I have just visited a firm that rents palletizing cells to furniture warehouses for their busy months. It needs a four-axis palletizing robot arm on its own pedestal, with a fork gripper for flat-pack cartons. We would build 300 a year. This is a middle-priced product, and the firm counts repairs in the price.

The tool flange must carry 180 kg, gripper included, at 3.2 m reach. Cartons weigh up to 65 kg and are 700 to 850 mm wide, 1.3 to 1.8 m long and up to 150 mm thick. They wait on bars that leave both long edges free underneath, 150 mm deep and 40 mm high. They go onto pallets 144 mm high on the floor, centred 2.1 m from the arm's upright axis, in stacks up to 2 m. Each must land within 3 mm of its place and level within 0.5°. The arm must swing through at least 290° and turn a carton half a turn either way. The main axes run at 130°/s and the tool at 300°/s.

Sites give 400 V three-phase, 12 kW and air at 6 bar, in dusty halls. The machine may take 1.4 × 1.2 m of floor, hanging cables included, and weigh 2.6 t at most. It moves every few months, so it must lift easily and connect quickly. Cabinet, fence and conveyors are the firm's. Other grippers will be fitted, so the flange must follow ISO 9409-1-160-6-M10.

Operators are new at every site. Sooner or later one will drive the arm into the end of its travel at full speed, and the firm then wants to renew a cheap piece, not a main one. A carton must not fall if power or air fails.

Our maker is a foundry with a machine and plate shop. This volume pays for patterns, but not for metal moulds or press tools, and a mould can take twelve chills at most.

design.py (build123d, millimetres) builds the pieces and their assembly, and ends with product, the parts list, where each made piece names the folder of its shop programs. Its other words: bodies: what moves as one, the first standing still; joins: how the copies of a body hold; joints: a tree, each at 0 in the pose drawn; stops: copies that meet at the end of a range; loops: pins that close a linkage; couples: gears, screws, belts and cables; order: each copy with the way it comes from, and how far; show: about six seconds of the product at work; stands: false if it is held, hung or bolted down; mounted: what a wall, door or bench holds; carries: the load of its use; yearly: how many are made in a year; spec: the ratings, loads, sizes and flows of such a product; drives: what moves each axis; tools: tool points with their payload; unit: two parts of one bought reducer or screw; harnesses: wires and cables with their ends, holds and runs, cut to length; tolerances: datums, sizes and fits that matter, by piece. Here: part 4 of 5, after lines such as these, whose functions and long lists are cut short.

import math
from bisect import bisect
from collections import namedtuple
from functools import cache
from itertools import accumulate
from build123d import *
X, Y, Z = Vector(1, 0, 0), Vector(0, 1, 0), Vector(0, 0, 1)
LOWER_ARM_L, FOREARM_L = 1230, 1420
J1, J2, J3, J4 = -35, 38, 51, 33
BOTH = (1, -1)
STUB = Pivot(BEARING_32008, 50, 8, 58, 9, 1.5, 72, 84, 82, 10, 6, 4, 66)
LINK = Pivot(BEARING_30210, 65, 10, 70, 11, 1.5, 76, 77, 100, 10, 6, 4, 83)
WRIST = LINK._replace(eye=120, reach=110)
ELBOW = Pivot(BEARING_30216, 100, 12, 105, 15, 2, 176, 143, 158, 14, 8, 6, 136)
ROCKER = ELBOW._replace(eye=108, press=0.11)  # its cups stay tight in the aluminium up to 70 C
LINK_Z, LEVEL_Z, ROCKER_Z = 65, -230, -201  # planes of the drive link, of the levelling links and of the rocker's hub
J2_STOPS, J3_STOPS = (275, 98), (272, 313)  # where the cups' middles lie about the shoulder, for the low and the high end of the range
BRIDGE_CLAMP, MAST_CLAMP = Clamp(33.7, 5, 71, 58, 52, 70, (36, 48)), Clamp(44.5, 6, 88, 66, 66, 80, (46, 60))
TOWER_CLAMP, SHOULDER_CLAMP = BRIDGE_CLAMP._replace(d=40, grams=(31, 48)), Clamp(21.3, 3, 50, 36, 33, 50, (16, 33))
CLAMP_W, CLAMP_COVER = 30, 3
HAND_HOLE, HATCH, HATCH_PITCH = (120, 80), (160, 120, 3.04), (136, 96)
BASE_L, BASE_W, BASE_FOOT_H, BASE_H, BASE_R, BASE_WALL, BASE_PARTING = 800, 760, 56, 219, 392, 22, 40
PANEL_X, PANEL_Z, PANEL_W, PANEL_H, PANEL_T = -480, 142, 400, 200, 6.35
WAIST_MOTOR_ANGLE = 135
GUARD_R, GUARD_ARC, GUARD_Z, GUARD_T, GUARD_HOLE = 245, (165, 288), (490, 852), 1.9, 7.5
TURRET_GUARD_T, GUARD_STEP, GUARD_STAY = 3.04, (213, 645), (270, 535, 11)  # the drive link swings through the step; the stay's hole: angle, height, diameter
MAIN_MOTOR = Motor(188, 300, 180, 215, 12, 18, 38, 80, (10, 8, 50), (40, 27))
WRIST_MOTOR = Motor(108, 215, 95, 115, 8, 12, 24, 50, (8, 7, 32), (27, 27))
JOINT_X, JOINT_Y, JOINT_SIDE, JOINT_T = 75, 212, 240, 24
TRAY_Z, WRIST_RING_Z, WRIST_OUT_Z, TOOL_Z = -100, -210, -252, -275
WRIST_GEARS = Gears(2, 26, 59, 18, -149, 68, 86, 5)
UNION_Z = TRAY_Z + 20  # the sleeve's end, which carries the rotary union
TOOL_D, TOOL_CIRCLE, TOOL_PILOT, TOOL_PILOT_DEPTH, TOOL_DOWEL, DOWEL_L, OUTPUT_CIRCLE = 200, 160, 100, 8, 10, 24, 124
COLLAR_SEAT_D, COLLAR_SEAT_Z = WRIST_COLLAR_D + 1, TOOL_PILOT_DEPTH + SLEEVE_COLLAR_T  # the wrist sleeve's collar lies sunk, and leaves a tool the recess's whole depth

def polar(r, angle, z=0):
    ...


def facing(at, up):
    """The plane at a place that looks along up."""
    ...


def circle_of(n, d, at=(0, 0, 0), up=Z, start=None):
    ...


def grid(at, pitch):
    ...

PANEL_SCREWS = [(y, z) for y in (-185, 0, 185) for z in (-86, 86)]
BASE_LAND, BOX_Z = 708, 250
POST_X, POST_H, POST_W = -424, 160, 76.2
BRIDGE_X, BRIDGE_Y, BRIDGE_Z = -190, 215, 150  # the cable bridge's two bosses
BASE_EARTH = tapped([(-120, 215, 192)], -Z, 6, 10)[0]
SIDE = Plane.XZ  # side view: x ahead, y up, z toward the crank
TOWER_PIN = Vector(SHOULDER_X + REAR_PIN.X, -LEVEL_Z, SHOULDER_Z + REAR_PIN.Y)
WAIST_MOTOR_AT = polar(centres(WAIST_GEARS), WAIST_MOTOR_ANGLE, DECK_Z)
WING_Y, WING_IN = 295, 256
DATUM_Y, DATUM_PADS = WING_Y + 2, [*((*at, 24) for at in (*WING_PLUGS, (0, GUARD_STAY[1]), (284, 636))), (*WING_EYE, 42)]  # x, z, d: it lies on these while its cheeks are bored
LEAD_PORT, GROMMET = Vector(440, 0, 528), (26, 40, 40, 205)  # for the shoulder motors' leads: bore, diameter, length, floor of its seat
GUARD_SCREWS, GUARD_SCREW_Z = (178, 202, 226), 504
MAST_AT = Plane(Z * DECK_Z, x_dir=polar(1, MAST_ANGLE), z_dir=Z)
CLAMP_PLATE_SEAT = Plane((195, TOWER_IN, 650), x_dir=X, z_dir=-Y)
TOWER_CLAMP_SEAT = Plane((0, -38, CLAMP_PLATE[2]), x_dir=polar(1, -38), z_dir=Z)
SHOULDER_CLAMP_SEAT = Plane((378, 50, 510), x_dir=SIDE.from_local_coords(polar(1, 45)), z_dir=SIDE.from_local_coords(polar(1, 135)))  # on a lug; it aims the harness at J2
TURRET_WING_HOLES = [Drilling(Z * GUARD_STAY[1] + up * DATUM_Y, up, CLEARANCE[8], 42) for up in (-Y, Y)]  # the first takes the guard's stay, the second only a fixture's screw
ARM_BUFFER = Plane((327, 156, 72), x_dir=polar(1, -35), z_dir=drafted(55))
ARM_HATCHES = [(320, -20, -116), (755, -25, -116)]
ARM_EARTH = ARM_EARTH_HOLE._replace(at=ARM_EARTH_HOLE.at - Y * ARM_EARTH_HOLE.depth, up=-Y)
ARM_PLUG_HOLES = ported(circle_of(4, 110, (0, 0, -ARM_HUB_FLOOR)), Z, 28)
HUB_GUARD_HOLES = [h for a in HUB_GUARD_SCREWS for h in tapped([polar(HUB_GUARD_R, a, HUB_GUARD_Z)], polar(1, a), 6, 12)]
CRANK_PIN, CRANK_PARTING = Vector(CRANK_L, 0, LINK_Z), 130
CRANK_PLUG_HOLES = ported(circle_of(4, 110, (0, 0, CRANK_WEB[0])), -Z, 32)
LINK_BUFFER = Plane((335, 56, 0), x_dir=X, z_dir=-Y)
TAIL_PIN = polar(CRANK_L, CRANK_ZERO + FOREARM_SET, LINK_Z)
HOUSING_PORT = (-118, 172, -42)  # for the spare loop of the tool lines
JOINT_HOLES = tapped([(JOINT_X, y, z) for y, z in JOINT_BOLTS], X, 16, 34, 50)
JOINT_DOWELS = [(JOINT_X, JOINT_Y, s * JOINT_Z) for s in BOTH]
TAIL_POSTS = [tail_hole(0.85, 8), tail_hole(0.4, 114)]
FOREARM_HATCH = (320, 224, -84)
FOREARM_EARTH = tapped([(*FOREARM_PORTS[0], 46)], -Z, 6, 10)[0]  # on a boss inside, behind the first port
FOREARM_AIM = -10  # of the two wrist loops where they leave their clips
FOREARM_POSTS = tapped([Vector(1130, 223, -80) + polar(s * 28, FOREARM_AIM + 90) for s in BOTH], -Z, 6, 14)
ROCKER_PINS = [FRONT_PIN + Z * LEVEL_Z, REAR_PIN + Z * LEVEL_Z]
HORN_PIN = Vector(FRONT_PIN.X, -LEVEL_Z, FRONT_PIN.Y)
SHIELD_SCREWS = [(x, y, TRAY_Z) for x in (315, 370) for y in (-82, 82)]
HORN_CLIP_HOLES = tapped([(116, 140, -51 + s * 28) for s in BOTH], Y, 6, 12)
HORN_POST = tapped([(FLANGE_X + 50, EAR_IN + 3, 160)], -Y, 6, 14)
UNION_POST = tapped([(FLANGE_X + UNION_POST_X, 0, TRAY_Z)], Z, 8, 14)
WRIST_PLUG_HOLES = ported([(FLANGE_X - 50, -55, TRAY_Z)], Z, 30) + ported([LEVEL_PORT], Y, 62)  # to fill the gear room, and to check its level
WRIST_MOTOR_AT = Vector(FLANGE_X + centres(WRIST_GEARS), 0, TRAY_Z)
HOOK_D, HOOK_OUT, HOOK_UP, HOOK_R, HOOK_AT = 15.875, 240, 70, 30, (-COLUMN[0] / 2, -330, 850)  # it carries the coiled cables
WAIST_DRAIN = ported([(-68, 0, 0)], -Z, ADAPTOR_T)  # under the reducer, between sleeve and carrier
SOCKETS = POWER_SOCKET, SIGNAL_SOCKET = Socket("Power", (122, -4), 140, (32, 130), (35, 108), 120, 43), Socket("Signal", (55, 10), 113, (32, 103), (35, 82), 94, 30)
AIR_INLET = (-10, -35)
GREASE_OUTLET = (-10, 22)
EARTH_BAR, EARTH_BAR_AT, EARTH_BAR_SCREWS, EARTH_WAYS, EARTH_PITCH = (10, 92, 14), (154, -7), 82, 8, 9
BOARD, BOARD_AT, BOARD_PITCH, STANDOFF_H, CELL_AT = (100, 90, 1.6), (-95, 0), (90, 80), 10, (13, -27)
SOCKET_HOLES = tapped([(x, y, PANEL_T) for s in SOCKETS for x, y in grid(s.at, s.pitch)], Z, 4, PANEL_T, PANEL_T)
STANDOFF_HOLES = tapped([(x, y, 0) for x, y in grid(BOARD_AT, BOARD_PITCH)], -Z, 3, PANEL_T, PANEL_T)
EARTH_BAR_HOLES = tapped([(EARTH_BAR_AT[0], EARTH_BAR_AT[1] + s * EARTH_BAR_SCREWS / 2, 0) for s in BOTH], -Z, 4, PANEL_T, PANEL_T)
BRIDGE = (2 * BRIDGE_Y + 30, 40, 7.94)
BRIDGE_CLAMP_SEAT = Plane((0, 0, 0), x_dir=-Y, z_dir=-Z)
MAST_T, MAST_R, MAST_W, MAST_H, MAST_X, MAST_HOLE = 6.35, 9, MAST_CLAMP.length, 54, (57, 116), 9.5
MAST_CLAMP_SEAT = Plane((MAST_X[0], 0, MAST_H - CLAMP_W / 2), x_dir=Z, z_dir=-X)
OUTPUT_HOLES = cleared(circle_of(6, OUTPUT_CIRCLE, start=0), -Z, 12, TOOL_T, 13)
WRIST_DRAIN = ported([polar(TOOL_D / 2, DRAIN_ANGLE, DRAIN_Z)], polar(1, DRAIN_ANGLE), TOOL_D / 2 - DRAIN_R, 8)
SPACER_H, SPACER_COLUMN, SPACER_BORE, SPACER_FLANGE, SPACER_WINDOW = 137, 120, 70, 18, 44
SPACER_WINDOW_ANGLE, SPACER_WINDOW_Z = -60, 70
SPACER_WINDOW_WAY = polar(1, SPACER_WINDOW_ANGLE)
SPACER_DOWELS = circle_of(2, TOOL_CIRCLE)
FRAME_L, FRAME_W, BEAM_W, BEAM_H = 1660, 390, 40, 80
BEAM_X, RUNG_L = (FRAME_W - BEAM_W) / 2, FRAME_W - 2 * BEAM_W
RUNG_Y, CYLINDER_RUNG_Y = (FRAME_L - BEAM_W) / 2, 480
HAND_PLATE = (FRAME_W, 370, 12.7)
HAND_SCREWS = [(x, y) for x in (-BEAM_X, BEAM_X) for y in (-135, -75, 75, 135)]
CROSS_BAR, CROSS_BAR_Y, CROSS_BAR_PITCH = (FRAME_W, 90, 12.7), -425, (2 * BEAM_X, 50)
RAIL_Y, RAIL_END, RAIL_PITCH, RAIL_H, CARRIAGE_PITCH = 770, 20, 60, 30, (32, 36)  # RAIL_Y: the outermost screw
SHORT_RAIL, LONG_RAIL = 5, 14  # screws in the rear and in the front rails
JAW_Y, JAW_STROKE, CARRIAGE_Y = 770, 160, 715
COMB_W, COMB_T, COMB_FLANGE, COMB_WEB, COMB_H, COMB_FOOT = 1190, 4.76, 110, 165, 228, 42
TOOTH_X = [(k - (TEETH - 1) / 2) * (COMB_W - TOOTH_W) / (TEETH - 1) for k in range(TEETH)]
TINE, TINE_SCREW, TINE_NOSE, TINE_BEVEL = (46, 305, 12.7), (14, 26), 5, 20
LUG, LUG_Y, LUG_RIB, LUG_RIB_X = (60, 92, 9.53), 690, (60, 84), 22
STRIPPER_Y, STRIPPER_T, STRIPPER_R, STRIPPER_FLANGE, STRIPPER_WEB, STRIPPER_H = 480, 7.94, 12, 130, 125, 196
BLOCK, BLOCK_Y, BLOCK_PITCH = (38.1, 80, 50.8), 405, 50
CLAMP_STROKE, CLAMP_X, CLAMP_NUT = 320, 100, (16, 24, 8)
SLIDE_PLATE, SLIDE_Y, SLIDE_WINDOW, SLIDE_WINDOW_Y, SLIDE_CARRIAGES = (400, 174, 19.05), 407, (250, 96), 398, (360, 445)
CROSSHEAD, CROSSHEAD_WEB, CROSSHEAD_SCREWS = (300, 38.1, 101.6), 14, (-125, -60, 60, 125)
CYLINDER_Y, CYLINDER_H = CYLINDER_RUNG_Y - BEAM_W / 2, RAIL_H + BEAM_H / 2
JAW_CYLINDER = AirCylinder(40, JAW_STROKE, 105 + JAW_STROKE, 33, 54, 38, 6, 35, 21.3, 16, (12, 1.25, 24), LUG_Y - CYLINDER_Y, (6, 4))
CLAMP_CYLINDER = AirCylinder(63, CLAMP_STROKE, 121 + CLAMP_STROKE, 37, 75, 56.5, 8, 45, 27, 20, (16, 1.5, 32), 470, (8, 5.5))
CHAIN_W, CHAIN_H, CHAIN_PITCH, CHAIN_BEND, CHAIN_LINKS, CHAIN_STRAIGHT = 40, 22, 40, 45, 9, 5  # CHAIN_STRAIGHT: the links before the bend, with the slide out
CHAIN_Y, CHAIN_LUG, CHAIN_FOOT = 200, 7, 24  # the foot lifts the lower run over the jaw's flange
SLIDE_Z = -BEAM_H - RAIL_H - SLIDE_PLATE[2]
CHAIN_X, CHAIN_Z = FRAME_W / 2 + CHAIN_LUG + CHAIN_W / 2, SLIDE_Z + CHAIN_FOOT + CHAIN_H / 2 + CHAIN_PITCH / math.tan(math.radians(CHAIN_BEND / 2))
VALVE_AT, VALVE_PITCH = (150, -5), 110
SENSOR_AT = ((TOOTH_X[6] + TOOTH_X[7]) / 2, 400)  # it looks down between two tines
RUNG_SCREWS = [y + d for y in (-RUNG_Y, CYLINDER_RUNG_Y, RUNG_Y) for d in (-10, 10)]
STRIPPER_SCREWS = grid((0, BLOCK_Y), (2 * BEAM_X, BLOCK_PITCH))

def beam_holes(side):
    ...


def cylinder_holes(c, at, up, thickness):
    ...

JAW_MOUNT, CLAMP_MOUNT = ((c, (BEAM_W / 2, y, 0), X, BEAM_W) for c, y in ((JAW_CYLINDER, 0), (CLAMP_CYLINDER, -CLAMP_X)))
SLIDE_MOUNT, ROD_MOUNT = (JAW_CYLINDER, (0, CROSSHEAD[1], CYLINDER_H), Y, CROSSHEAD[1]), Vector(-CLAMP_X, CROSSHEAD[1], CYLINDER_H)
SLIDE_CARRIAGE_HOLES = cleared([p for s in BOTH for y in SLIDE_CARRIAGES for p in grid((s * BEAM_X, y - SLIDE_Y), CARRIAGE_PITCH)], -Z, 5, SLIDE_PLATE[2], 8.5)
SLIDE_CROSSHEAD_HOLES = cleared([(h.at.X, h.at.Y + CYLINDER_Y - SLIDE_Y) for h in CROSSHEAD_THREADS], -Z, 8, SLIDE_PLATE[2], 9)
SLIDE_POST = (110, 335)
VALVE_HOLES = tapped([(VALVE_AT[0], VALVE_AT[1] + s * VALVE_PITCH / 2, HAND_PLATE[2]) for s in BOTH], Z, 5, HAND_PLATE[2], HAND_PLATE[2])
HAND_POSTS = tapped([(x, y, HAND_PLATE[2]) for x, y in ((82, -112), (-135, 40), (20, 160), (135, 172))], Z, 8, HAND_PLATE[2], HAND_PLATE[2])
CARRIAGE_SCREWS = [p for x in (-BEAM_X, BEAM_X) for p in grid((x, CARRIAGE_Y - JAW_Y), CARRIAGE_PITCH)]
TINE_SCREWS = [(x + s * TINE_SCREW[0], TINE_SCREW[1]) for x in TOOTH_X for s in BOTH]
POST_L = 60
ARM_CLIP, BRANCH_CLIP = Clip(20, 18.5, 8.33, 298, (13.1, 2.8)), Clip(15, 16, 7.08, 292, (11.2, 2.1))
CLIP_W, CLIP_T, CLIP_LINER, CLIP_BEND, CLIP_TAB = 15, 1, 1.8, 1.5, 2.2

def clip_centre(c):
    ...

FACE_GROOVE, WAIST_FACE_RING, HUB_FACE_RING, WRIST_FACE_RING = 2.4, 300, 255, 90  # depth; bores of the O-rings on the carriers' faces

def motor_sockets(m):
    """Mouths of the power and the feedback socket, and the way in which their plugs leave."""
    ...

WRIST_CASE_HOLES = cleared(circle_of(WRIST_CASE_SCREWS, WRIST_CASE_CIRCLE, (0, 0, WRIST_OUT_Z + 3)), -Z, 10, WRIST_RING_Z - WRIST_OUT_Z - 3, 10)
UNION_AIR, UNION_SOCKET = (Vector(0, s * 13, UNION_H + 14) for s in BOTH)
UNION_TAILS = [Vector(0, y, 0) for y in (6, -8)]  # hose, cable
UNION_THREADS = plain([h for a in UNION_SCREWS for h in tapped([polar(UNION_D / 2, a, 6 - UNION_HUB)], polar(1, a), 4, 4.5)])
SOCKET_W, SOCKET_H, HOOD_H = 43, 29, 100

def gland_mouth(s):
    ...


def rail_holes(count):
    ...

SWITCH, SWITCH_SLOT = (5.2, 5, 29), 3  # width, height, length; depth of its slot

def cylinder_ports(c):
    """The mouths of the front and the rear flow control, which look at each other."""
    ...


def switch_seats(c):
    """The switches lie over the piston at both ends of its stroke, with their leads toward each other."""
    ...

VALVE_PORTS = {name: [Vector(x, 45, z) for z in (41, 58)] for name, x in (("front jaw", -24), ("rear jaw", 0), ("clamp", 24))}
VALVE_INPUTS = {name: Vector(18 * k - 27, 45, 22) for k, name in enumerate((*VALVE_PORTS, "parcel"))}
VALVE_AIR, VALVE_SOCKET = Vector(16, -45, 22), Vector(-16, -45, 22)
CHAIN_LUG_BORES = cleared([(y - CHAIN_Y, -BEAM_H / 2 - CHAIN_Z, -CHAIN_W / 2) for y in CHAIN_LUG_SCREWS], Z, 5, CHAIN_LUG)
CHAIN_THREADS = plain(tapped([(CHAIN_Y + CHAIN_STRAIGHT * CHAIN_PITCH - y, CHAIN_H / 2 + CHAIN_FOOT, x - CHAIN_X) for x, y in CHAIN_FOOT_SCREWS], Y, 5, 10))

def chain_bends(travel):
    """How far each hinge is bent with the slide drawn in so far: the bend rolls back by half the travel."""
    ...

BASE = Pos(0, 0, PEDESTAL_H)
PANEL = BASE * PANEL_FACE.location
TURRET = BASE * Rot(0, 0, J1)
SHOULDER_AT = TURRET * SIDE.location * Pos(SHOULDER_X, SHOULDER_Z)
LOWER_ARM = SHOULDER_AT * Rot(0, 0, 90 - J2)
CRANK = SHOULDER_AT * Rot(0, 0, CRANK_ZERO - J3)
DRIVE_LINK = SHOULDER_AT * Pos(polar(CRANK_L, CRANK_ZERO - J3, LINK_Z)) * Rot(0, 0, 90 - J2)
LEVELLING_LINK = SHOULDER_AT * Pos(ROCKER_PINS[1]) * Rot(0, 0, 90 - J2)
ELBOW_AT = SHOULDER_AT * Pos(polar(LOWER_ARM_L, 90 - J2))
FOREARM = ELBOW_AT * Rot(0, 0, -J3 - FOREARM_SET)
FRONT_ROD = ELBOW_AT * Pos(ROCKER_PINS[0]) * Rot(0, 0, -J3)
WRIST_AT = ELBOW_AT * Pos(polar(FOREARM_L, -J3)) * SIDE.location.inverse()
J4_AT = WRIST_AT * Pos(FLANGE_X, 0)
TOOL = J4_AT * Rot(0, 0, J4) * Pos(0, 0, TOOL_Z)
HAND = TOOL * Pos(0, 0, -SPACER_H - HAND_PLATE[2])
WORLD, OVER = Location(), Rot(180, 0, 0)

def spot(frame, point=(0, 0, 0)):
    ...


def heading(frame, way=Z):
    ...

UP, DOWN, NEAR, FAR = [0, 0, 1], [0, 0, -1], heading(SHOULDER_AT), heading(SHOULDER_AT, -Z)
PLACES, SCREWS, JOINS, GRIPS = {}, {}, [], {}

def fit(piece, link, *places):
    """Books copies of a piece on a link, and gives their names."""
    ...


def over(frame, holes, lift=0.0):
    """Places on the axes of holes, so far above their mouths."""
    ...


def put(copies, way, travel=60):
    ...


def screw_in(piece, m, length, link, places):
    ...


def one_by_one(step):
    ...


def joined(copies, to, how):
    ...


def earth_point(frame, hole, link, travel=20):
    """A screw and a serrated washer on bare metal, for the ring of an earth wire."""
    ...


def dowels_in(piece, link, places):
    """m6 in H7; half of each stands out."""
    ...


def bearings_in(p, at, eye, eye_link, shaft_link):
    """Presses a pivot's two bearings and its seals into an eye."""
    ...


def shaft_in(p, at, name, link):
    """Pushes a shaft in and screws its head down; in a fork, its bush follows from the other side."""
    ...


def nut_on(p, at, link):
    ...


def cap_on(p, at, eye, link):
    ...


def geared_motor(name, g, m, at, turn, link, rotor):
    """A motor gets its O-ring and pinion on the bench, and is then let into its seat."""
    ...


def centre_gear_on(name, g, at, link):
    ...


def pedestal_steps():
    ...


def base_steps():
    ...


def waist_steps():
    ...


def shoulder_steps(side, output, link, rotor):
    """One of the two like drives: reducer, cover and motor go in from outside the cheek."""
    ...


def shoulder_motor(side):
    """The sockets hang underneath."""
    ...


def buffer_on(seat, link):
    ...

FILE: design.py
def arm_steps():
    lower = [
        {"put": fit("Lower arm", "lower arm", LOWER_ARM)},
        *bearings_in(ELBOW, FOREARM, "Lower arm-1", "lower arm", "forearm"),
        *buffer_on(LOWER_ARM * ARM_BUFFER.location, "lower arm"),
        put(fit("Hub guard", "lower arm", LOWER_ARM), heading(LOWER_ARM, -Y)),
        *(screw_in("Guard screw", 6, 12, "lower arm", [place]) for place in over(LOWER_ARM, HUB_GUARD_HOLES, GUARD_T)),
        *earth_point(LOWER_ARM, ARM_EARTH, "lower arm", 260),
        put(fit("Grease plug", "lower arm", *over(LOWER_ARM, ARM_PLUG_HOLES)), NEAR, 260),
    ]
    link = [
        {"put": fit("Drive link", "drive link", DRIVE_LINK)},
        *bearings_in(LINK, CRANK_PIVOT, "Drive link-1", "drive link", "crank"),
        *bearings_in(LINK, TAIL_PIVOT, "Drive link-1", "drive link", "forearm"),
        *buffer_on(DRIVE_LINK * LINK_BUFFER.location, "drive link"),
    ]
    upper = [
        {"put": fit("Elbow housing", "forearm", FOREARM)},
        dowels_in("Elbow housing-1", "forearm", [FOREARM * facing(at, X).location for at in JOINT_DOWELS]),
        put(fit("Forearm", "forearm", FOREARM), heading(FOREARM, X)),
        put(fit("Forearm washer", "forearm", *over(FOREARM, JOINT_HOLES, JOINT_T)), heading(FOREARM, X), 20),
        screw_in("Forearm screw", 16, 55, "forearm", over(FOREARM, JOINT_HOLES, JOINT_T + 3)),
        *earth_point(FOREARM, FOREARM_EARTH, "forearm", 140),
        *bearings_in(WRIST, WRIST_PIVOT, "Forearm-1", "forearm", "wrist"),
    ]
    return [
        {"group": "lower arm", "steps": lower}, put(["@lower arm"], heading(SHOULDER_AT, polar(1, sum(J2_STOPS) / 2 - 180)), 500),
        *shoulder_steps(FAR_CHEEK, LOWER_ARM * OVER, "lower arm", "J2 rotor"),
        {"group": "crank", "steps": [{"put": fit("Crank", "crank", CRANK)}, put(fit("Grease plug", "crank", *over(CRANK, CRANK_PLUG_HOLES)), FAR, 20)]}, put(["@crank"], heading(CRANK, X), 450),
        *shoulder_steps(SHOULDER_AT, CRANK, "crank", "J3 rotor"),
        {"group": "drive link", "steps": link}, put(["@drive link"], heading(LOWER_ARM, X), 160),
        *shaft_in(LINK, CRANK_PIVOT, "Link", "crank"), nut_on(LINK, CRANK_PIVOT, "crank"),
        {"group": "forearm", "steps": upper}, put(["@forearm"], heading(FOREARM, Y), 260),
        *shaft_in(ELBOW, FOREARM, "Elbow", "forearm"),
        *shaft_in(LINK, TAIL_PIVOT, "Link", "forearm"), nut_on(LINK, TAIL_PIVOT, "forearm"),
    ]


def wrist_steps():
    geared, output = J4_AT * Rot(0, 0, 180 / WRIST_GEARS.wheel), J4_AT * Rot(0, 0, J4)
    flange = [{"put": fit("Tool flange", "gripper", TOOL)}, put(joined(fit("Wrist sleeve", "gripper", TOOL * Pos(0, 0, COLLAR_SEAT_Z)), "Tool flange-1", "press"), DOWN, 200)]
    flange += [put(fit("Drain plug", "gripper", place), heading(place), 20) for place in over(TOOL, WRIST_DRAIN, -0.5)]
    steps = [
        {"put": fit("Wrist reducer case", "wrist", J4_AT) + fit("Wrist reducer carrier", "gripper", output) + fit("Wrist reducer input", "wrist input", geared)},
        *centre_gear_on("Wrist", WRIST_GEARS, geared, "wrist input"),
        put(fit("Wrist O-ring", "wrist", J4_AT * Pos(0, 0, WRIST_RING_Z + 5)), UP, 90),
        put(fit("Wrist housing", "wrist", WRIST_AT), UP, 100),
        screw_in("Wrist case screw", 10, 50, "wrist", over(J4_AT, WRIST_CASE_HOLES, -10)),
        put(fit("Wrist face O-ring", "gripper", output * Pos(0, 0, WRIST_OUT_Z + FACE_GROOVE / 2)), DOWN, 20),
        {"group": "flange", "steps": flange}, put(["@flange"], DOWN, 180),
        screw_in("Output screw", 12, 30, "gripper", over(TOOL, OUTPUT_HOLES, -13)),
        put(joined(fit("Wrist seal", "wrist", J4_AT * Pos(0, 0, TRAY_Z)), "Wrist housing-1", "press"), UP, 30),
        *(put(fit("Cable post", "wrist", place), heading(place)) for place in over(WRIST_AT, UNION_POST)),
        *(put(fit("Grease plug", "wrist", place), heading(place), 20) for place in over(WRIST_AT, WRIST_PLUG_HOLES)),
        *shaft_in(STUB, HORN_PIVOT, "Stub", "wrist"),
        *geared_motor("Wrist", WRIST_GEARS, WRIST_MOTOR, J4_MOTOR, 90, "wrist", "J4 rotor"),
        put(fit("Wrist guard", "wrist", WRIST_AT * Pos(0, 0, TRAY_Z)), UP, 250),
        screw_in("Guard screw", 6, 12, "wrist", [WRIST_AT * Pos(p) * Pos(0, 0, GUARD_T) for p in SHIELD_SCREWS]),
    ]
    return [{"group": "wrist", "steps": steps}, put(["@wrist"], heading(WRIST_AT, X), 160), *shaft_in(WRIST, WRIST_PIVOT, "Wrist", "wrist"), nut_on(WRIST, WRIST_PIVOT, "wrist")]


def levelling_steps():
    rocker = [{"put": fit("Rocker", "rocker", ELBOW_AT)}, *bearings_in(ROCKER, ROCKER_PIVOT, "Rocker-1", "rocker", "forearm"), *shaft_in(STUB, FRONT_PIVOT, "Stub", "rocker"), *shaft_in(STUB, REAR_PIVOT, "Stub", "rocker")]
    link = [{"put": fit("Levelling link", "levelling link", LEVELLING_LINK)}]
    eyes = joined(fit("Rod eye", "front rod", FRONT_ROD, FRONT_ROD * Pos(FOREARM_L, 0) * Rot(0, 0, 180)), "Rod tube-1", "weld")  # MAG, full penetration, ground flush; the eyes are bored afterwards
    front = [{"put": fit("Rod tube", "front rod", FRONT_ROD)}, put(eyes[:1], heading(FRONT_ROD, -X)), put(eyes[1:], heading(FRONT_ROD, X))]
    closing = []
    for group, at, eye, eye_link, shaft_link in ((link, TOWER_PIVOT, "Levelling link-1", "levelling link", "turret"), (link, REAR_PIVOT, "Levelling link-1", "levelling link", "rocker"), (front, FRONT_PIVOT, eyes[0], "front rod", "rocker"), (front, HORN_PIVOT, eyes[1], "front rod", "wrist")):
        group += bearings_in(STUB, at, eye, eye_link, shaft_link)
        closing += [nut_on(STUB, at, shaft_link), cap_on(STUB, at, eye, eye_link)]
    return [
        {"group": "rocker", "steps": rocker}, put(["@rocker"], FAR, 110), nut_on(ELBOW, FOREARM, "forearm"), cap_on(ROCKER, ROCKER_PIVOT, "Rocker-1", "rocker"),
        {"group": "levelling link", "steps": link}, put(["@levelling link"], FAR, 100),
        {"group": "front rod", "steps": front}, put(["@front rod"], FAR, 100), *closing,
    ]


def cylinder_steps(name, c, at, link, moves, way, screws):
    """A cylinder goes onto its bar from that way, and gets its two switches."""
    barrel = fit(f"{name} cylinder", link, at)
    return [
        put(barrel + fit(f"{name} cylinder rod", moves, at), heading(at, way), 270),
        screw_in(f"{name} cylinder screw", c.screw, 55, link, screws),
        put(joined(fit("Cylinder switch", link, *(at * seat for seat in switch_seats(c))), barrel[0], "clamp"), heading(at, Y), 10),
    ]


def rail_steps(end, name, count):
    rails = [end * Pos(s * BEAM_X, 0, -BEAM_H) * Rot(0, 180, 0) for s in BOTH]
    return [put(fit(f"{name} rail", "gripper", *rails), DOWN), screw_in("Rail screw", 5, 16, "gripper", [p for r in rails for p in over(r, rail_holes(count), -8.5)])]


def carriages_on(end, name, link, y):
    return put(fit(f"{name} carriage", link, *(r * Pos(0, y) for r in PLACES[f"{name} rail"])), heading(end, Y), RAIL_Y + 75 - y)


def slide_steps():
    base, head = HAND_FRONT * Pos(0, SLIDE_Y, SLIDE_Z), HAND_FRONT * Pos(0, CYLINDER_Y, -BEAM_H - RAIL_H)
    rod_nut = lambda y: put(fit("Clamp rod nut", "slide", head * facing((ROD_MOUNT.X, y, ROD_MOUNT.Z), Y).location), heading(head, Y), 40)
    runners = [rod_nut(-CLAMP_NUT[2]), *(carriages_on(HAND_FRONT, "Front", "slide", y) for y in SLIDE_CARRIAGES)]
    steps = [
        {"put": fit("Slide plate", "slide", base)}, put(fit("Crosshead", "slide", head), UP),
        screw_in("Plate screw", 8, 25, "slide", over(base, SLIDE_CROSSHEAD_HOLES, -9)),
        *cylinder_steps("Jaw", JAW_CYLINDER, CYLINDERS["front jaw"], "slide", "front jaw", -Z, over(head, cylinder_holes(*SLIDE_MOUNT))),
        put(fit("Cable post", "slide", HAND_FRONT * Pos(*SLIDE_POST, -BEAM_H - RAIL_H)), UP),
    ]
    return [
        *runners, {"group": "slide", "steps": steps}, {"put": ["@slide"], "path": [[30 * v for v in heading(head, Y)], [0, 0, -130]]},
        screw_in("Slide screw", 5, 16, "slide", over(base, SLIDE_CARRIAGE_HOLES, -8.5)), rod_nut(CROSSHEAD_WEB),
    ]


def jaw_steps(end, rails, link):
    comb = end * Pos(0, JAW_Y, -BEAM_H - RAIL_H)
    name, behind_lug = fit("Jaw comb", link, comb), LUG_Y - JAW_Y + LUG[2]
    gussets = fit("Jaw gusset", link, *(comb * Pos(x - COMB_T / 2, 0, COMB_T - COMB_H) * Plane.YZ.location for x in TOOTH_X))
    lug = fit("Jaw lug", link, comb * Pos(0, behind_lug, LUG[1] / 2) * SIDE.location)
    ribs = joined(fit("Lug rib", link, *(comb * Pos(s * LUG_RIB_X - COMB_T / 2, behind_lug) * Plane.YZ.location for s in BOTH)), lug[0], "weld")
    jaw = [
        {"put": name}, put(joined(gussets, name[0], "weld"), heading(end, Y)), put(joined(lug, name[0], "weld"), UP), put(joined(ribs, name[0], "weld"), heading(end, Y)),  # MAG fillet welds
        put(fit("Tine", link, *(comb * Pos(x, COMB_FOOT - TINE[1] / 2, -COMB_H - TINE[2]) for x in TOOTH_X)), DOWN),
        screw_in("Tine screw", 6, 16, link, [comb * Pos(x, y, COMB_T - COMB_H) for x, y in TINE_SCREWS]),
    ]
    return [
        carriages_on(end, rails, link, CARRIAGE_Y),
        {"group": link, "steps": jaw}, {"put": ["@" + link], "path": [[30 * v for v in heading(end, Y)], [0, 0, -110]]},
        screw_in("Carriage screw", 5, 10, link, [comb * Pos(x, y, -COMB_T) * OVER for x, y in CARRIAGE_SCREWS]),
        *(put(fit("Piston nut", link, end * facing((0, LUG_Y + LUG[2] + lift, -BEAM_H / 2), Y).location), heading(end, Y), 25) for lift in (0, 6)),  # set with the jaw shut, which lines the rod up; the second locks the first
    ]


def stripper_steps(end, link, z, screw, length):
    return [put(fit("Stripper plate", link, end * Pos(0, STRIPPER_Y, z)), DOWN, 150), screw_in(screw, 8, length, link, [end * Pos(x, y, z - STRIPPER_T) * OVER for x, y in STRIPPER_SCREWS])]


def chain_steps():
    pieces = ["Chain fixed end", *["Chain link"] * CHAIN_LINKS, "Chain moving end"]
    first, *rest = (fit(piece, link, place) for piece, link, place in zip(pieces, CHAIN_BODIES, CHAIN))
    return [
        {"group": "chain", "steps": [{"put": first}, *({"put": link, "in_place": "opened"} for link in rest)]}, put(["@chain"], heading(CHAIN[0]), 40),
        screw_in("Chain screw", 5, 16, "gripper", over(CHAIN[0], CHAIN_LUG_BORES)),
        screw_in("Chain screw", 5, 16, "slide", over(CHAIN[-1], CHAIN_THREADS, STRIPPER_T)),
    ]

def gripper_steps():
    spacer, across = TOOL * Pos(0, 0, -SPACER_H), Pos(0, 0, -BEAM_H / 2) * Rot(0, 0, 90)
    beams, rung = [HAND * Pos(s * BEAM_X, 0, -BEAM_H / 2) for s in BOTH], HAND * Pos(0, CYLINDER_RUNG_Y) * across
    cylinders = [
        {"put": fit("Cylinder rung", "gripper", rung)},
        *cylinder_steps("Clamp", CLAMP_CYLINDER, CYLINDERS["clamp"], "gripper", "slide", Z, over(rung, cylinder_holes(*CLAMP_MOUNT))),
        *cylinder_steps("Jaw", JAW_CYLINDER, CYLINDERS["rear jaw"], "gripper", "rear jaw", -Z, over(rung, cylinder_holes(*JAW_MOUNT))),
    ]
    dowels = joined(fit("Tool dowel", "gripper", *(place * Pos(0, 0, -DOWEL_L / 2) for place in (TOOL * Pos(TOOL_CIRCLE / 2, 0), *(spacer * Pos(p) for p in SPACER_DOWELS)))), "Tool spacer-1", "press")
    neck = [
        {"put": fit("Tool spacer", "gripper", spacer)}, put(dowels[:1], UP, 30), put(dowels[1:], DOWN, 30),  # m6 in H7 is only tapped in, and stands on the floor of its hole
        put(fit("Gripper plate", "gripper", HAND), DOWN), screw_in("Output screw", 12, 30, "gripper", [HAND * Pos(p) * OVER for p in circle_of(6, TOOL_CIRCLE, start=0)]),
    ]
    steps = [
        {"put": fit("Frame beam", "gripper", beams[0])}, put(fit("Frame rung", "gripper", *(HAND * Pos(0, s * RUNG_Y) * across for s in BOTH)), UP, 90),
        {"group": "cylinders", "steps": cylinders}, put(["@cylinders"], UP, 100),
        put(fit("Left frame beam", "gripper", beams[1]), heading(HAND, -X)),
        *(screw_in("Rung screw", 8, 50, "gripper", over(beam, beam_holes(side)[:len(RUNG_SCREWS)], -9)) for beam, side in zip(beams, BOTH)),
        {"group": "neck", "steps": neck}, put(["@neck"], UP), screw_in("Plate screw", 8, 25, "gripper", [HAND * Pos(x, y, HAND_PLATE[2]) for x, y in HAND_SCREWS]),
        *rail_steps(HAND, "Rear", SHORT_RAIL), *jaw_steps(HAND, "Rear", "rear jaw"),
        put(fit("Stripper block", "gripper", *(HAND * Pos(s * BEAM_X, BLOCK_Y, -BEAM_H - BLOCK[2] / 2) for s in BOTH)), DOWN),
        *stripper_steps(HAND, "gripper", -BEAM_H - BLOCK[2], "Stripper screw", 70),
        *rail_steps(HAND_FRONT, "Front", LONG_RAIL), *slide_steps(), *jaw_steps(HAND_FRONT, "Front", "front jaw"),
        *stripper_steps(HAND_FRONT, "slide", SLIDE_Z, "Plate screw", 25), *chain_steps(),
        put(fit("Cross bar", "gripper", HAND * Pos(0, CROSS_BAR_Y)), UP), screw_in("Plate screw", 8, 25, "gripper", [HAND * Pos(x, y, CROSS_BAR[2]) for x, y in grid((0, CROSS_BAR_Y), CROSS_BAR_PITCH)]),
        *(put(joined(fit("Beam cap", "gripper", beam * facing(end * FRAME_L / 2, end).location), name, "press"), heading(HAND, end), 20) for beam, name in zip(beams, ("Frame beam-1", "Left frame beam-1")) for end in (Y, -Y)),
        put(fit("Cable post", "gripper", *over(HAND, HAND_POSTS)), UP),
        put(fit("Valve block", "gripper", VALVE), UP), screw_in("Valve screw", 5, 16, "gripper", over(HAND, VALVE_HOLES, 6)),
        put(fit("Parcel sensor", "gripper", SENSOR), UP), put(fit("Sensor nut", "gripper", SENSOR * Pos(0, 0, -STRIPPER_T) * OVER), DOWN, 30),
    ]
    return [
        {"group": "gripper", "steps": steps}, put(["@gripper"], DOWN), *one_by_one(screw_in("Tool screw", 10, 35, "gripper", [TOOL * Pos(p) * OVER for p in circle_of(6, TOOL_CIRCLE, (0, 0, -SPACER_FLANGE))])),
        put(fit("Union rotor", "gripper", UNION_ROTOR) + fit("Union housing", "wrist", UNION), UP, 220),
        *({"put": fit("Union screw", "gripper", place), "path": [[10 * v for v in heading(place)], [0, 0, 400]]} for place in over(UNION_ROTOR, UNION_THREADS)),
    ]


def clamp_on(name, c, link, seat):
    """The lower half is slid under the laid harness; upper half, cover and screws close over it."""
    top = seat * Pos(0, 0, c.height)
    lower, upper = fit(f"{name.capitalize()} clamp half", link, seat, top * OVER)
    GRIPS[name] = {"by": upper, "at": spot(seat, Z * c.height / 2), "along": heading(seat, X), "after": upper}
    return [put([lower], heading(seat), 20), put([upper], heading(seat), 20), put(fit(f"Clamp cover {c.group}", link, top), heading(seat), 10),
            screw_in(f"Clamp screw {c.screw}", 6, c.screw, link, [top * Pos(0, s * c.pitch / 2, CLAMP_COVER) for s in BOTH])]


def clip_round(name, c, link, place, after=None):
    band, liner = fit(f"Clip band {c.d}", link, place) + fit(f"Clip liner {c.d}", link, place)
    GRIPS[name] = {"by": liner, "at": spot(place, clip_centre(c)), "along": heading(place, Y), "after": after or liner}
    return [band, liner]


def clip_on(name, link, frame, hole, toward, posts):
    """A P-clip on so many posts. toward: the way from its screw to the bundle."""
    seat = frame * Plane(hole.at + hole.up * (posts * POST_L), x_dir=toward.cross(hole.up).cross(hole.up), z_dir=hole.up).location
    steps = [put(fit("Clip post", link, *over(frame, [hole], k * POST_L)), heading(seat), 20) for k in range(posts)]
    return [*steps, put(clip_round(name, BRANCH_CLIP, link, seat * Pos(-BRANCH_CLIP.reach, 0)), heading(seat), 15), screw_in("Clip screw", 6, 12, link, [seat * Pos(0, 0, CLIP_TAB)])]


def grip_steps():
    """Clamps and clips close over the laid harness, on both sides of each axis."""
    steps = [
        *clamp_on("bridge", BRIDGE_CLAMP, "base", CABLE_BRIDGE * BRIDGE_CLAMP_SEAT.location),
        *clamp_on("mast", MAST_CLAMP, "turret", CABLE_MAST * MAST_CLAMP_SEAT.location),
        *clamp_on("tower", TOWER_CLAMP, "turret", TOWER_PLATE * TOWER_CLAMP_SEAT.location),
        *clamp_on("shoulder", SHOULDER_CLAMP, "turret", TURRET * SHOULDER_CLAMP_SEAT.location),
        *clip_on("tail", "forearm", FOREARM, TAIL_POSTS[0], -Z, 1),
        *clip_on("crest", "forearm", FOREARM, TAIL_POSTS[1], -Z, 2),
        *clip_on("horn", "wrist", WRIST_AT, HORN_POST[0], X, 0),
    ]
    for (name, side), near, far in zip(BRANCHES, FOREARM_POSTS, HORN_CLIP_HOLES):
        steps += clip_on(f"{name}2", "forearm", FOREARM, near, polar(side, FOREARM_AIM - 90), 1) + clip_on(f"{name}3", "wrist", WRIST_AT, far, Z * -side, 0)
    return steps


def cover_steps():
    """The harness is drawn out of each hand hole and clipped to the cover, which then goes on."""
    steps = []
    for name, (link, seat, c, clips) in COVERS.items():
        outside = seat * Pos(0, 0, -HATCH[2])
        unit = [
            {"put": fit("Harness cover", link, outside)}, put(fit("Clip post", link, seat), NEAR), put(fit("Clip post nut", link, outside * OVER), FAR, 20),
            *(put(clip_round(hold, c, link, place, "@" + name), NEAR, 30) for hold, place in clips.items()),
            screw_in("Clip screw", 6, 12, link, [seat * Pos(0, 0, POST_L + len(clips) * CLIP_TAB)]),
        ]
        steps += [{"group": name, "steps": unit}, put(["@" + name], FAR, 110), screw_in("Cover screw", 6, 12, link, [outside * Pos(at) * OVER for at in grid((0, 0), HATCH_PITCH)])]
    return steps


def cover_at(link, frame, at, c, *holds):
    """Of two clips the lower hangs beside the post, and the upper stands on its other side."""
    seat = frame * Pos(at)
    top = seat * Pos(0, 0, POST_L + (len(holds) - 1) * CLIP_TAB)
    turns = [Rot(0, 0, -90)] if len(holds) == 1 else [Rot(0, 0, -90) * OVER, Rot(0, 0, 90)]
    return link, seat, c, {hold: top * turn * Pos(-c.reach, 0) for hold, turn in zip(holds, turns)}


def panel_steps():
    out, inward, face = heading(PANEL), heading(PANEL, -Z), PANEL * Pos(0, 0, PANEL_T)
    steps = [
        {"put": fit("Connector plate", "base", PANEL)},
        *(put(fit(f"{s.name} socket", "base", face * Pos(s.at)), out, 30) for s in SOCKETS), screw_in("Socket screw", 4, 10, "base", over(PANEL, SOCKET_HOLES, 5)),
        put(fit("Air inlet", "base", face * Pos(AIR_INLET)) + fit("Grease outlet", "base", face * Pos(GREASE_OUTLET)), out, 40),
        put(fit("Bulkhead nut", "base", *(PANEL * Pos(at) * OVER for at in (AIR_INLET, GREASE_OUTLET))), inward, 40),
        put(fit("Board standoff", "base", *over(PANEL, STANDOFF_HOLES)), inward, 20),
        put(fit("Encoder board", "base", ENCODER_BOARD), inward, 20),
        screw_in("Board screw", 3, 6, "base", over(PANEL, STANDOFF_HOLES, STANDOFF_H + BOARD[2])),
        put(fit("Earth bar", "base", PANEL * Pos(EARTH_BAR_AT) * OVER), inward, 20), screw_in("Earth bar screw", 4, 20, "base", over(PANEL, EARTH_BAR_HOLES, EARTH_BAR[2])),
    ]
    return [
        {"group": "connector plate", "steps": steps}, put(["@connector plate"], out),
        screw_in("Panel screw", 6, 16, "base", [face * Pos(at) for at in PANEL_SCREWS]),
        put([joined(fit(f"{s.name} plug hood", "base", face * Pos(*s.at, SOCKET_H)), f"{s.name} socket-1", "clamp")[0] for s in SOCKETS], out, 30),  # by the sockets' levers, which are not drawn
    ]


def guard_steps():
    stay = lambda y: over(TURRET, TURRET_WING_HOLES[:1], y - DATUM_Y)[0]
    return [
        put(fit("Turret guard", "turret", TURRET), heading(TURRET, -X), 200),
        *(screw_in("Guard screw", 6, 12, "turret", [TURRET * facing(polar(GUARD_R + TURRET_GUARD_T, a, GUARD_SCREW_Z), polar(1, a)).location]) for a in GUARD_SCREWS),
        put(fit("Stay spacer", "turret", stay(WING_IN) * OVER), UP),
        screw_in("Stay screw", 8, 65, "turret", [stay(DATUM_Y)]),
        put(fit("Stay nut", "turret", stay(GUARD_R - 0.1) * OVER), FAR, 20),
    ]


FAR_CHEEK = SHOULDER_AT * OVER
WAIST_MOTOR, J4_MOTOR = TURRET * Pos(WAIST_MOTOR_AT) * Rot(0, 0, WAIST_MOTOR_ANGLE), WRIST_AT * Pos(WRIST_MOTOR_AT)
CRANK_PIVOT, TAIL_PIVOT, ROCKER_PIVOT = CRANK * Pos(CRANK_PIN), FOREARM * Pos(TAIL_PIN), FOREARM * Pos(0, 0, ROCKER_Z)
FRONT_PIVOT, REAR_PIVOT = (ELBOW_AT * Pos(pin) for pin in ROCKER_PINS)
TOWER_PIVOT, WRIST_PIVOT, HORN_PIVOT = TURRET * Pos(TOWER_PIN) * SIDE.location, WRIST_AT * SIDE.location, WRIST_AT * Pos(HORN_PIN) * SIDE.location
STOP_POST, DRAIN_ELBOW = BASE * Pos(POST_X - POST_W / 2, 0, BOX_Z) * Plane.YZ.location, BASE * Pos(0, 0, BASE_H) * Pos(WAIST_DRAIN[0].at) * OVER
UNION = J4_AT * Pos(0, 0, UNION_Z)
UNION_ROTOR, HAND_FRONT = UNION * Rot(0, 0, J4), HAND * Rot(0, 0, 180)
CYLINDERS = {
    "rear jaw": HAND * Plane((0, CYLINDER_Y, -BEAM_H / 2), x_dir=-X, z_dir=Y).location,
    "front jaw": HAND_FRONT * Plane((0, CYLINDER_Y, -BEAM_H / 2), x_dir=Z, z_dir=Y).location,
    "clamp": HAND * Plane((CLAMP_X, CYLINDER_Y - CLAMP_CYLINDER.length, -BEAM_H / 2), x_dir=Z, z_dir=-Y).location,
}
CHAIN = list(accumulate(chain_bends(0), lambda link, bend: link * Pos(CHAIN_PITCH, 0) * Rot(0, 0, -bend), initial=HAND_FRONT * Pos(CHAIN_X, CHAIN_Y, CHAIN_Z) * Plane.YZ.location))
CHAIN_BODIES = ["gripper", *(f"chain {k + 1}" for k in range(CHAIN_LINKS)), "slide"]
VALVE, SENSOR = HAND * Pos(*VALVE_AT, HAND_PLATE[2]), HAND * Pos(*SENSOR_AT, -BEAM_H - BLOCK[2])
CABLE_BRIDGE, CABLE_MAST = BASE * Pos(BRIDGE_X, 0, BRIDGE_Z - BRIDGE[2]) * Rot(0, 0, 90), TURRET * MAST_AT.location
TOWER_PLATE = TURRET * CLAMP_PLATE_SEAT.location
BRANCHES = (("drive", 1), ("tool", -1))  # from the elbow on, J4 and the gripper have a bundle each
COVERS = {
    "hub cover": cover_at("lower arm", LOWER_ARM, ARM_HATCHES[0], ARM_CLIP, "hub"),
    "arm cover": cover_at("lower arm", LOWER_ARM, ARM_HATCHES[1], ARM_CLIP, "arm"),
    "forearm cover": cover_at("forearm", FOREARM, FOREARM_HATCH, BRANCH_CLIP, "drive1", "tool1"),
}
ENCODER_BOARD = PANEL * Pos(*BOARD_AT, -STANDOFF_H) * Rot(0, 180, 0)
ORDER = [*pedestal_steps(), *base_steps(), *waist_steps(), *arm_steps(), *wrist_steps(), *levelling_steps(), *gripper_steps(), *grip_steps(), *cover_steps(), *panel_steps(), *guard_steps()]

# ---------------------------------------------------------------- Wiring
# Rails, all from the controller's cabinet:
#   400 V from the four servo drives, 24 A for J1, 30 A for J2 and J3 and 7.5 A for J4, and 2.5 times that for under a second: screened floor cable, power socket, servo cables, M40 and M17 plugs
#   Earth: from the power socket's leading contact to the earth bar on the connector plate; from there a wire to each motor, and to base, lower arm and forearm
#   24 V, 1.5 A from the four brake outputs: two more wires to each motor plug. The stop circuit in the cabinet cuts drives and brake outputs.
#   24 V, 0.2 A: signal socket, encoder board; from there 5 V, 0.1 A and the 3.6 V back-up cell to each encoder, whose RS-485 pair goes on to its drive
#   Screens: those of the floor cables end in the hoods' glands; those of the servo cables on the plugs' shells and on their own earth cores; those of the encoder cables on the plugs' shells and, through the board's screws, on the connector plate
#   24 V, 0.5 A with IO-Link: signal socket, tool cable, rotary union, valve block; from there to the parcel sensor and to two switches on each cylinder
#   Air, 6 bar: inlet, blue hose, rotary union, valve block, two hoses to each cylinder

MOTOR_AMPS = {1: 24, 2: 30, 3: 30, 4: 7.5}
BOARD_PLUGS, BOARD_UPLINK = [(x, 24) for x in (-33, -11, 11, 33)], (-28, 0)
UPLINK_NETS = ["+24V", "GND", *(f"D{axis}{line}" for axis in range(1, 5) for line in "AB")]
TOOL_NETS = ["TOOL24V", "VALVE24V", "TOOL0V", "IOLINK", "VALVE0V"]  # IO-Link, port class B
DIN_47100, IEC_60947 = "white brown green yellow grey pink blue red black violet".split(), "brown white blue black grey".split()


def encoder_nets(axis):
    return ["+5V", "GND", f"D{axis}A", f"D{axis}B", "VBAT", "GND"]


def motor_cores(axis):
    amps = MOTOR_AMPS[axis]
    return [(f"U{axis}", "brown", amps), (f"V{axis}", "black", amps), (f"W{axis}", "grey", amps), (f"BRAKE{axis}", "red", 1.5), (f"BRAKE{axis}_0V", "white", 1.5)]


def power_pin(axis, k):
    """A module for the phases of each motor, then one for all brakes."""
    return 3 * (axis - 1) + k if k <= 3 else 12 + 2 * (axis - 1) + k - 3


def core_size(axis, net):
    return 0.5 if "BRAKE" in net else 1.5 if axis == 4 else 10


def motor_wires(axis):
    """The cores of a servo cable, stripped of its jacket inside base and waist sleeve, which shut them in and screen them: so they bear the twist of J1."""
    kind = lambda net, colour: f"{core_size(axis, net)} mm2 flex 600 V {colour}"
    live = [[net, f"power.{power_pin(axis, k)}", f"jackets.{net}", kind(net, colour), amps] for k, (net, colour, amps) in enumerate(motor_cores(axis), 1)]
    return [*live, ["PE", f"earth.{axis + 1}", f"jackets.PE{axis}", kind("PE", "green-yellow")]]


def servo_cable(axis):
    """Sheathed and screened from the mouth of the waist sleeve to the motor's plug."""
    cores = [[net, net, str(k), f"{colour} {core_size(axis, net)} mm2", amps] for k, (net, colour, amps) in enumerate(motor_cores(axis), 1)]
    earths = [["PE", f"PE{axis}", pin, colour, 0] for pin, colour in (("PE", "green-yellow"), ("shell", "drain"))]
    return cable(f"4x{core_size(axis, 'PE')} screened robot servo cable with brake pair, 1000 V, black PUR", 9.5 if axis == 4 else 19, "jackets", f"motor{axis}", more=cores + earths)


def signal_cores(nets, colours=DIN_47100, amps=0.1):
    return [(net, colour, amps) for net, colour in zip(nets, colours)]


def cable(kind, d, start, end, cores=(), first_pin=1, more=()):
    cores = [*([net, str(first_pin + k), str(k + 1), colour, amps] for k, (net, colour, amps) in enumerate(cores)), *more]
    return {"kind": kind, "d": d, "from": start, "to": end} | ({"cores": cores} if cores else {})


def terminal(copy, by, frame, at, out, **more):
    return {"on": copy, "by": by, "at": spot(frame, at), "out": heading(frame, out)} | {k: heading(frame, v) if isinstance(v, Vector) else v for k, v in more.items()}


def tie(copy, frame, at, along):
    return {"tie": copy, "at": spot(frame, at), "along": heading(frame, along)}


def via(frame, *points):
    return [spot(frame, point) for point in points]


def motor_plugs(axis, m, frame, **more):
    (power, feedback), way = motor_sockets(m)
    copy, plugs = ("Wrist motor-1", ("M17 7", "M17 12")) if m is WRIST_MOTOR else (f"Main motor-{axis}", ("M40 8", "M23 12"))
    return {f"motor{axis}": terminal(copy, plugs[0], frame, power, way, **more), f"encoder{axis}": terminal(copy, plugs[1], frame, feedback, way, **more)}


POWER_PLUG, SIGNAL_PLUG = {"row": Y, "amps": 40, "mm2": 10, "keyed": "size"}, {"row": Y, "amps": 10, "keyed": "size"}  # the power plug's are those of its three large modules
TOOL_CABLE, TOOL_HOSE = ("5x0.34 screened blue robot cable", 6), ("blue PU hose 10x7", 10)
TOOL_CORES = signal_cores(TOOL_NETS, IEC_60947, 0.3)
ARM_HARNESS = {
    "name": "Arm",
    "after": "Union screw-2",
    "ends": {
        "power": terminal("Connector plate-1", "heavy-duty 24", PANEL, (*POWER_SOCKET.at, PANEL_T - 12), -Z, drawn="Power socket-1", fitted_in_place=True, **POWER_PLUG),
        "signal": terminal("Connector plate-1", "heavy-duty 16", PANEL, (*SIGNAL_SOCKET.at, PANEL_T - 12), -Z, drawn="Signal socket-1", fitted_in_place=True, **SIGNAL_PLUG),
        "earth": terminal("Earth bar-1", "ferrule", PANEL, (*EARTH_BAR_AT, -EARTH_BAR[2]), -Z, row=Y, pitch=EARTH_PITCH),
        "base_earth": terminal("Earth screw-1", "ring M6", BASE, BASE_EARTH.at, -Y, row=-Z),
        "arm_earth": terminal("Earth screw-2", "ring M6", LOWER_ARM, ARM_EARTH.at, -X, row=-Y),
        "forearm_earth": terminal("Earth screw-3", "ring M6", FOREARM, FOREARM_EARTH.at, -X, row=-Z),
        "air": terminal("Air inlet-1", "fitting", PANEL, (*AIR_INLET, PANEL_T - 26), -Z),
        **{f"board{k}": {"board": "Encoder board-1", "ref": f"J{k}", "keyed": "numbered sleeves"} for k in range(1, 6)},
        "jackets": {"by": "strip", "body": "turret", "at": spot(CABLE_MAST, (MAST_X[0] - MAST_CLAMP.height / 2, 0, 4)), "along": UP},
        **motor_plugs(1, MAIN_MOTOR, WAIST_MOTOR * Rot(0, 0, -90), exit=polar(1, -122)),
        **motor_plugs(2, MAIN_MOTOR, shoulder_motor(FAR_CHEEK), fitted_in_place=True),
        **motor_plugs(3, MAIN_MOTOR, shoulder_motor(SHOULDER_AT), fitted_in_place=True),
        **motor_plugs(4, WRIST_MOTOR, J4_MOTOR * Rot(0, 0, 90), exit=X),
        "union": terminal("Union housing-1", "M12 8", UNION, UNION_SOCKET, Z),
        "union_air": terminal("Union housing-1", "fitting", UNION, UNION_AIR, Z),
    },
    "holds": {
        **GRIPS,
        "split": {"at": spot(BASE, (-405, -150, 138)), "along": heading(BASE, (1, -0.5, -0.4))},
        "fan": {"at": spot(BASE, (-340, 115, 135)), "along": heading(BASE, (1, 0.3, 0))},
        **{f"cheek{axis}": {"by": f"Lead grommet-{axis - 1}", "at": spot(TURRET, LEAD_PORT + up * (GROMMET[3] + GROMMET[2] / 2)), "along": heading(TURRET, up)} for axis, up in ((2, Y), (3, -Y))},
        "drop": {"at": spot(J4_AT, (0, 0, 150)), "along": DOWN},
    },
    "runs": [
        {"via": ["power", 80, "split", 390, *via(BASE, (-305, -170, 75), (-275, -50, 95)), "bridge"], "cover": "braid"},  # the slack lets the connector plate come 150 mm off, for the cell
        ["split", 60, "earth"],
        ["signal", 445, *via(BASE, (-380, -70, 100), (-320, -40, 25)), "bridge"],
        {"via": ["signal", 215, *via(PANEL, (-5, 5, -85)), "board5"], "cover": "twisted"},
        ["air", 425, *via(BASE, (-375, 75, 75), (-310, 110, 55), (-268, 40, 95)), "bridge"],
        *([f"board{axis}", 135, "fan"] for axis in range(1, 5)),
        {"via": ["fan", 320, *via(BASE, (-275, 170, 110), (-235, 130, 90), (-262, 45, 125)), "bridge"], "cover": "braid"},
        ["bridge", 265, *via(BASE, (-130, 70, 170)), "base_earth"],
        {"via": ["bridge", 820, *via(BASE, (-60, -55, 95), (55, -70, 80), (100, 10, 100), (45, 40, 165), (0, 0, 290), (10, 12, 430)), "jackets"], "cover": "braid"},  # half a coil under the sleeve shares J1's twist
        ["jackets", 35, "mast"],
        ["mast", 218, "motor1"],
        ["mast", 300, "encoder1"],
        {"via": ["mast", 305, *via(TURRET, (45, 60, 625), (120, 105, 650)), "tower"], "cover": "braid"},  # on the side away from the drive link
        {"via": ["tower", 365, *via(TURRET, (380, 100, 535)), "cheek2"], "cover": "braid"},
        {"via": ["tower", 630, *via(TURRET, (390, 100, 520), (465, 10, 530)), "cheek3"], "cover": "braid"},
        *([f"cheek{axis}", length, f"motor{axis}"] for axis, length in ((2, 290), (3, 280))),
        *([f"cheek{axis}", 300, f"encoder{axis}"] for axis in (2, 3)),
        {"via": ["tower", 245, "shoulder", 630, *via(TURRET, (440, 45, 630), (510, 45, 790)), "hub", 475, "arm"], "cover": "grey braid"},
        {"via": ["arm", 1150, *via(LOWER_ARM, (920, -50, 30), (1120, 74, -16), (1230, 112, -12)), *via(FOREARM, (-80, 100, 0), (20, 200, 25), (160, 240, 25)), "drive1"], "cover": "grey braid"},
        {"via": ["arm", 1220, *via(LOWER_ARM, (930, -55, -45), (1120, 76, -42), (1230, 122, -45)), *via(FOREARM, (-104, 90, -45), HOUSING_PORT, (-200, 190, -40), (-300, 70, -20)), "tail"], "cover": "grey braid"},
        {"via": ["drive1", 880, *via(FOREARM, (860, 238, -15), (960, 240, -65), (1060, 244, -140)), "drive2"], "cover": "braid"},
        ["arm", 170, *via(LOWER_ARM, (715, 35, -35)), "arm_earth"],
        ["drive1", 170, "forearm_earth"],
        ["tail", 660, *via(FOREARM, (-540, -70, -30), (-600, -75, 40), (-490, -15, 130)), "crest"],
        {"via": ["crest", 800, *via(FOREARM, (-225, 232, 45), (-165, 222, -25), HOUSING_PORT, (-20, 150, -20), (100, 200, 0)), "tool1", 875, *via(FOREARM, (860, 212, -15), (960, 215, -65), (1060, 220, -140)), "tool2"], "cover": "blue braid"},
        {"via": ["drive2", 404, *via(WRIST_AT, (-15, 150, 40)), "drive3"], "cover": "grey braid"},  # both loops bend in one plane, round the pivot
        {"via": ["tool2", 480, *via(WRIST_AT, (-125, 150, 90), (-75, 150, -35), (25, 150, -75)), "tool3"], "cover": "grey braid"},
        *(["drive3", length, *via(WRIST_AT, (200, 120, -42), (x - 40, 108, -40), (x, 108, 90)), f"{end}4"] for end, x, length in (("motor", 365, 505), ("encoder", 325, 465))),
        {"via": ["tool3", 425, *via(WRIST_AT, (195, 120, -63), (290, 100, -50)), "horn"], "cover": "brown braid"},
        {"via": ["horn", 490, *via(J4_AT, (72, 145, 290), (35, 70, 355), (0, 0, 290)), "drop"], "cover": "brown braid"},
        ["drop", 105, "union"],
        ["drop", 145, "union_air"],
    ],
    "wires": [
        ["PE", "power.PE", "earth.1", "10 mm2 flex green-yellow"],
        *(wire for axis in range(1, 5) for wire in motor_wires(axis)),
        *(["PE", f"earth.{k}", f"{part}_earth.1", f"{size} mm2 flex green-yellow"] for k, (part, size) in enumerate((("base", 10), ("arm", 1.5), ("forearm", 1.5)), 6)),
    ],
    "cables": [
        *(cable("3x2x0.25 screened robot cable, twisted pairs", 6.1, f"board{axis}", f"encoder{axis}", signal_cores(encoder_nets(axis)), more=[["SCREEN", "7", "shell", "drain", 0]]) for axis in range(1, 5)),
        cable("5x2x0.14 screened cable, twisted pairs", 5.6, "signal", "board5", signal_cores(UPLINK_NETS), more=[["SCREEN", "PE", str(len(UPLINK_NETS) + 1), "drain", 0]]),
        *(servo_cable(axis) for axis in MOTOR_AMPS),
        cable(*TOOL_CABLE, "signal", "union", TOOL_CORES, len(UPLINK_NETS) + 1, [["SCREEN", "PE", "shell", "drain", 0]]),
        cable(*TOOL_HOSE, "air", "union_air"),
    ],
}
TOOL_HARNESS = {  # it turns with the gripper, and is not twisted
    "name": "Tool",
    "after": "Tool screw-6",
    "ends": {
        "union_air": terminal("Union rotor-1", "fitting", UNION_ROTOR, UNION_TAILS[0], -Z),
        "union": terminal("Union rotor-1", "mould", UNION_ROTOR, UNION_TAILS[1], -Z),
        "valve": terminal("Valve block-1", "M12 5", VALVE, VALVE_SOCKET, -Y),
        "valve_air": terminal("Valve block-1", "fitting", VALVE, VALVE_AIR, -Y),
    },
    "holds": {
        "sleeve": {"at": spot(UNION, (0, 0, -80)), "along": DOWN},
        "hand": tie("Cable post-3", HAND, HAND_POSTS[0].at + polar(15, SPACER_WINDOW_ANGLE - 90, 38), SPACER_WINDOW_WAY - Z * 0.3),
    },
    "runs": [
        *([end, 82, "sleeve"] for end in ("union", "union_air")),
        {"via": ["sleeve", 305, *via(J4_AT, (0, 0, -270)), *via(HAND, SPACER_WINDOW_WAY * 55 + Z * 85), "hand"], "cover": "brown braid"},
        *({"via": ["hand", length, *via(HAND, (x - 45, -215, 35), (x + 10, -190, 35)), end], "cover": "brown braid"} for end, x, length in (("valve", 150, 290), ("valve_air", 180, 345))),
    ],
    "cables": [cable(*TOOL_CABLE, "union", "valve", TOOL_CORES), cable(*TOOL_HOSE, "union_air", "valve_air")],
}


def floor_cable(s, drop, plug, rating, kind, d, cores, more, x):
    """From a hood down to the hook, twice round in a coil, and away over the floor to the cabinet."""
    _, y, z = HOOK_AT
    top, r, step = z + (HOOK_D + d) / 2 + 0.5, 240, d + 3
    turn = lambda n: [[x + step * (n + a / 360), y - r * math.sin(math.radians(a)), top - r + r * math.cos(math.radians(a))] for a in range(45, 360, 45)]
    return {
        "name": f"{s.name} cable",
        "ends": {"hood": terminal(f"{s.name} socket-1", plug, PANEL, gland_mouth(s) + (*s.at, PANEL_T + SOCKET_H), -Y, drawn=f"{s.name} plug hood-1", **rating | {"row": X}),
                 "cabinet": {"by": "open", "at": [x - 70, 300, d / 2 + 1], "out": [0, -1, 0.3]}},
        "holds": {f"hook{n}": {"by": "tape", "on": "Cable hook-1", "at": [x + step * n, y, top], "along": [0, -1, 0]} for n in range(3)},  # the coil only hangs on the hook
        "runs": [["hood", drop, [x - 20, y + 200, top + 150], "hook0", 1540, *turn(0), "hook1", 1540, *turn(1), "hook2", 1560, [x + 2 * step, y - r, top - r], [x, y - 50, 260], [x - 70, y + 350, 100], "cabinet"]],
        "cables": [cable(kind, d, "hood", "cabinet", cores, more=more)],
    }


def hose(name, size, start, end, *way):
    return {"name": name, "ends": {"a": start, "b": end}, "runs": [["a", *way, "b"]], "cables": [cable(f"black PU hose {size[0]}x{size[1]}", size[0], "a", "b")]}

def cylinder_lines(name, c, copy, first_switch, holds, trunk, to_valves, to_cylinder):
    """A cylinder's two hoses, and the leads of its two switches, which share a plug. to_valves and to_cylinder: the length and the way of each branch."""
    at, ends, cables = CYLINDERS[name], {}, []
    for k, (port, seat) in enumerate(zip(cylinder_ports(c), switch_seats(c))):
        ends[f"valve{k}"] = terminal("Valve block-1", "fitting", VALVE, VALVE_PORTS[name][k], Y)
        ends[f"port{k}"] = terminal(copy, "fitting", at, *port)
        ends[f"switch{k}"] = terminal(f"Cylinder switch-{first_switch + k}", "mould", at * seat, (0, SWITCH[1] - 2, SWITCH[2] / 2), Z)
        cores = [["TOOL24V", "1", "1", "brown", 0.02], ["TOOL0V", "3", "3", "blue", 0.02], [f"{name} {('open', 'shut')[k]}".upper().replace(" ", "_"), "42"[k], "4", "black", 0.01]]
        cables += [cable("black PU hose {}x{}".format(*c.hose), c.hose[0], f"valve{k}", f"port{k}"), cable("3x0.14 chain cable", 2.9, "input", f"switch{k}", more=cores)]
    ends["input"] = terminal("Valve block-1", "M12 4", VALVE, VALVE_INPUTS[name], Y, fitted_in_place=True, keyed="numbered sleeves")
    start, end = list(holds)[0], list(holds)[-1]
    runs = [*([a, *way, start] for a, way in zip(("valve0", "valve1", "input"), to_valves)), *trunk, *([end, *way, b] for b, way in zip(("port0", "port1", "switch0", "switch1"), to_cylinder))]
    return {"name": f"{name.capitalize()} lines", "ends": ends, "holds": holds, "runs": runs, "cables": cables}


FRONT_JAW_LINES = cylinder_lines(
    "front jaw", JAW_CYLINDER, "Jaw cylinder-2", 5,
    {
        "first": tie("Cable post-5", HAND, HAND_POSTS[2].at + (0, -13, 30), (-1, 0, -0.4)),
        "post": tie("Cable post-4", HAND, HAND_POSTS[1].at + (-11.5, 6.5, 26), (-0.5, -0.9, 0.4)),
        "upper": tie("Chain fixed end-1", CHAIN[0], (3, -2, 0), X),
        "lower": tie("Chain moving end-1", CHAIN[-1], (CHAIN_PITCH - 3, -2, 0), -X),
        "slide": tie("Cable post-2", HAND_FRONT, (SLIDE_POST[0], SLIDE_POST[1] - 13, -88), (-1, 0, 0.6)),
    },
    [
        {"via": ["first", 215, *via(HAND, (-80, 125, 26)), "post", 285, *via(HAND, (-205, -70, 45)), "upper"], "cover": "spiral"},
        {"via": ["upper", (CHAIN_LINKS + 2) * CHAIN_PITCH - 6, "lower"], "chain": True},
        {"via": ["lower", 195, *via(HAND_FRONT, (208, 300, -110), (160, 292, -112)), "slide"], "cover": "spiral"},
    ],
    [[length, *via(HAND, (100, 130, z))] for length, z in ((190, 58), (190, 68), (155, 48))],
    [[length, *via(HAND_FRONT, (x, y, -45))] for length, x, y in ((160, 52, 360), (150, 52, 290), (145, 45, 345), (135, 45, 305))],
)
REAR_JAW_LINES = cylinder_lines(
    "rear jaw", JAW_CYLINDER, "Jaw cylinder-1", 3, {"post": tie("Cable post-6", HAND, HAND_POSTS[3].at + polar(12, 210, 34), (-0.5, 0.9, -0.4))}, [], [[145], [140], [100]],
    [[305, *via(HAND, (30, 320, 15))], [290, *via(HAND, (70, 290, 20), (30, 315, 5))], [275, *via(HAND, (20, 330, 5))], [275, *via(HAND, (60, 300, 15), (20, 318, -5))]],
)
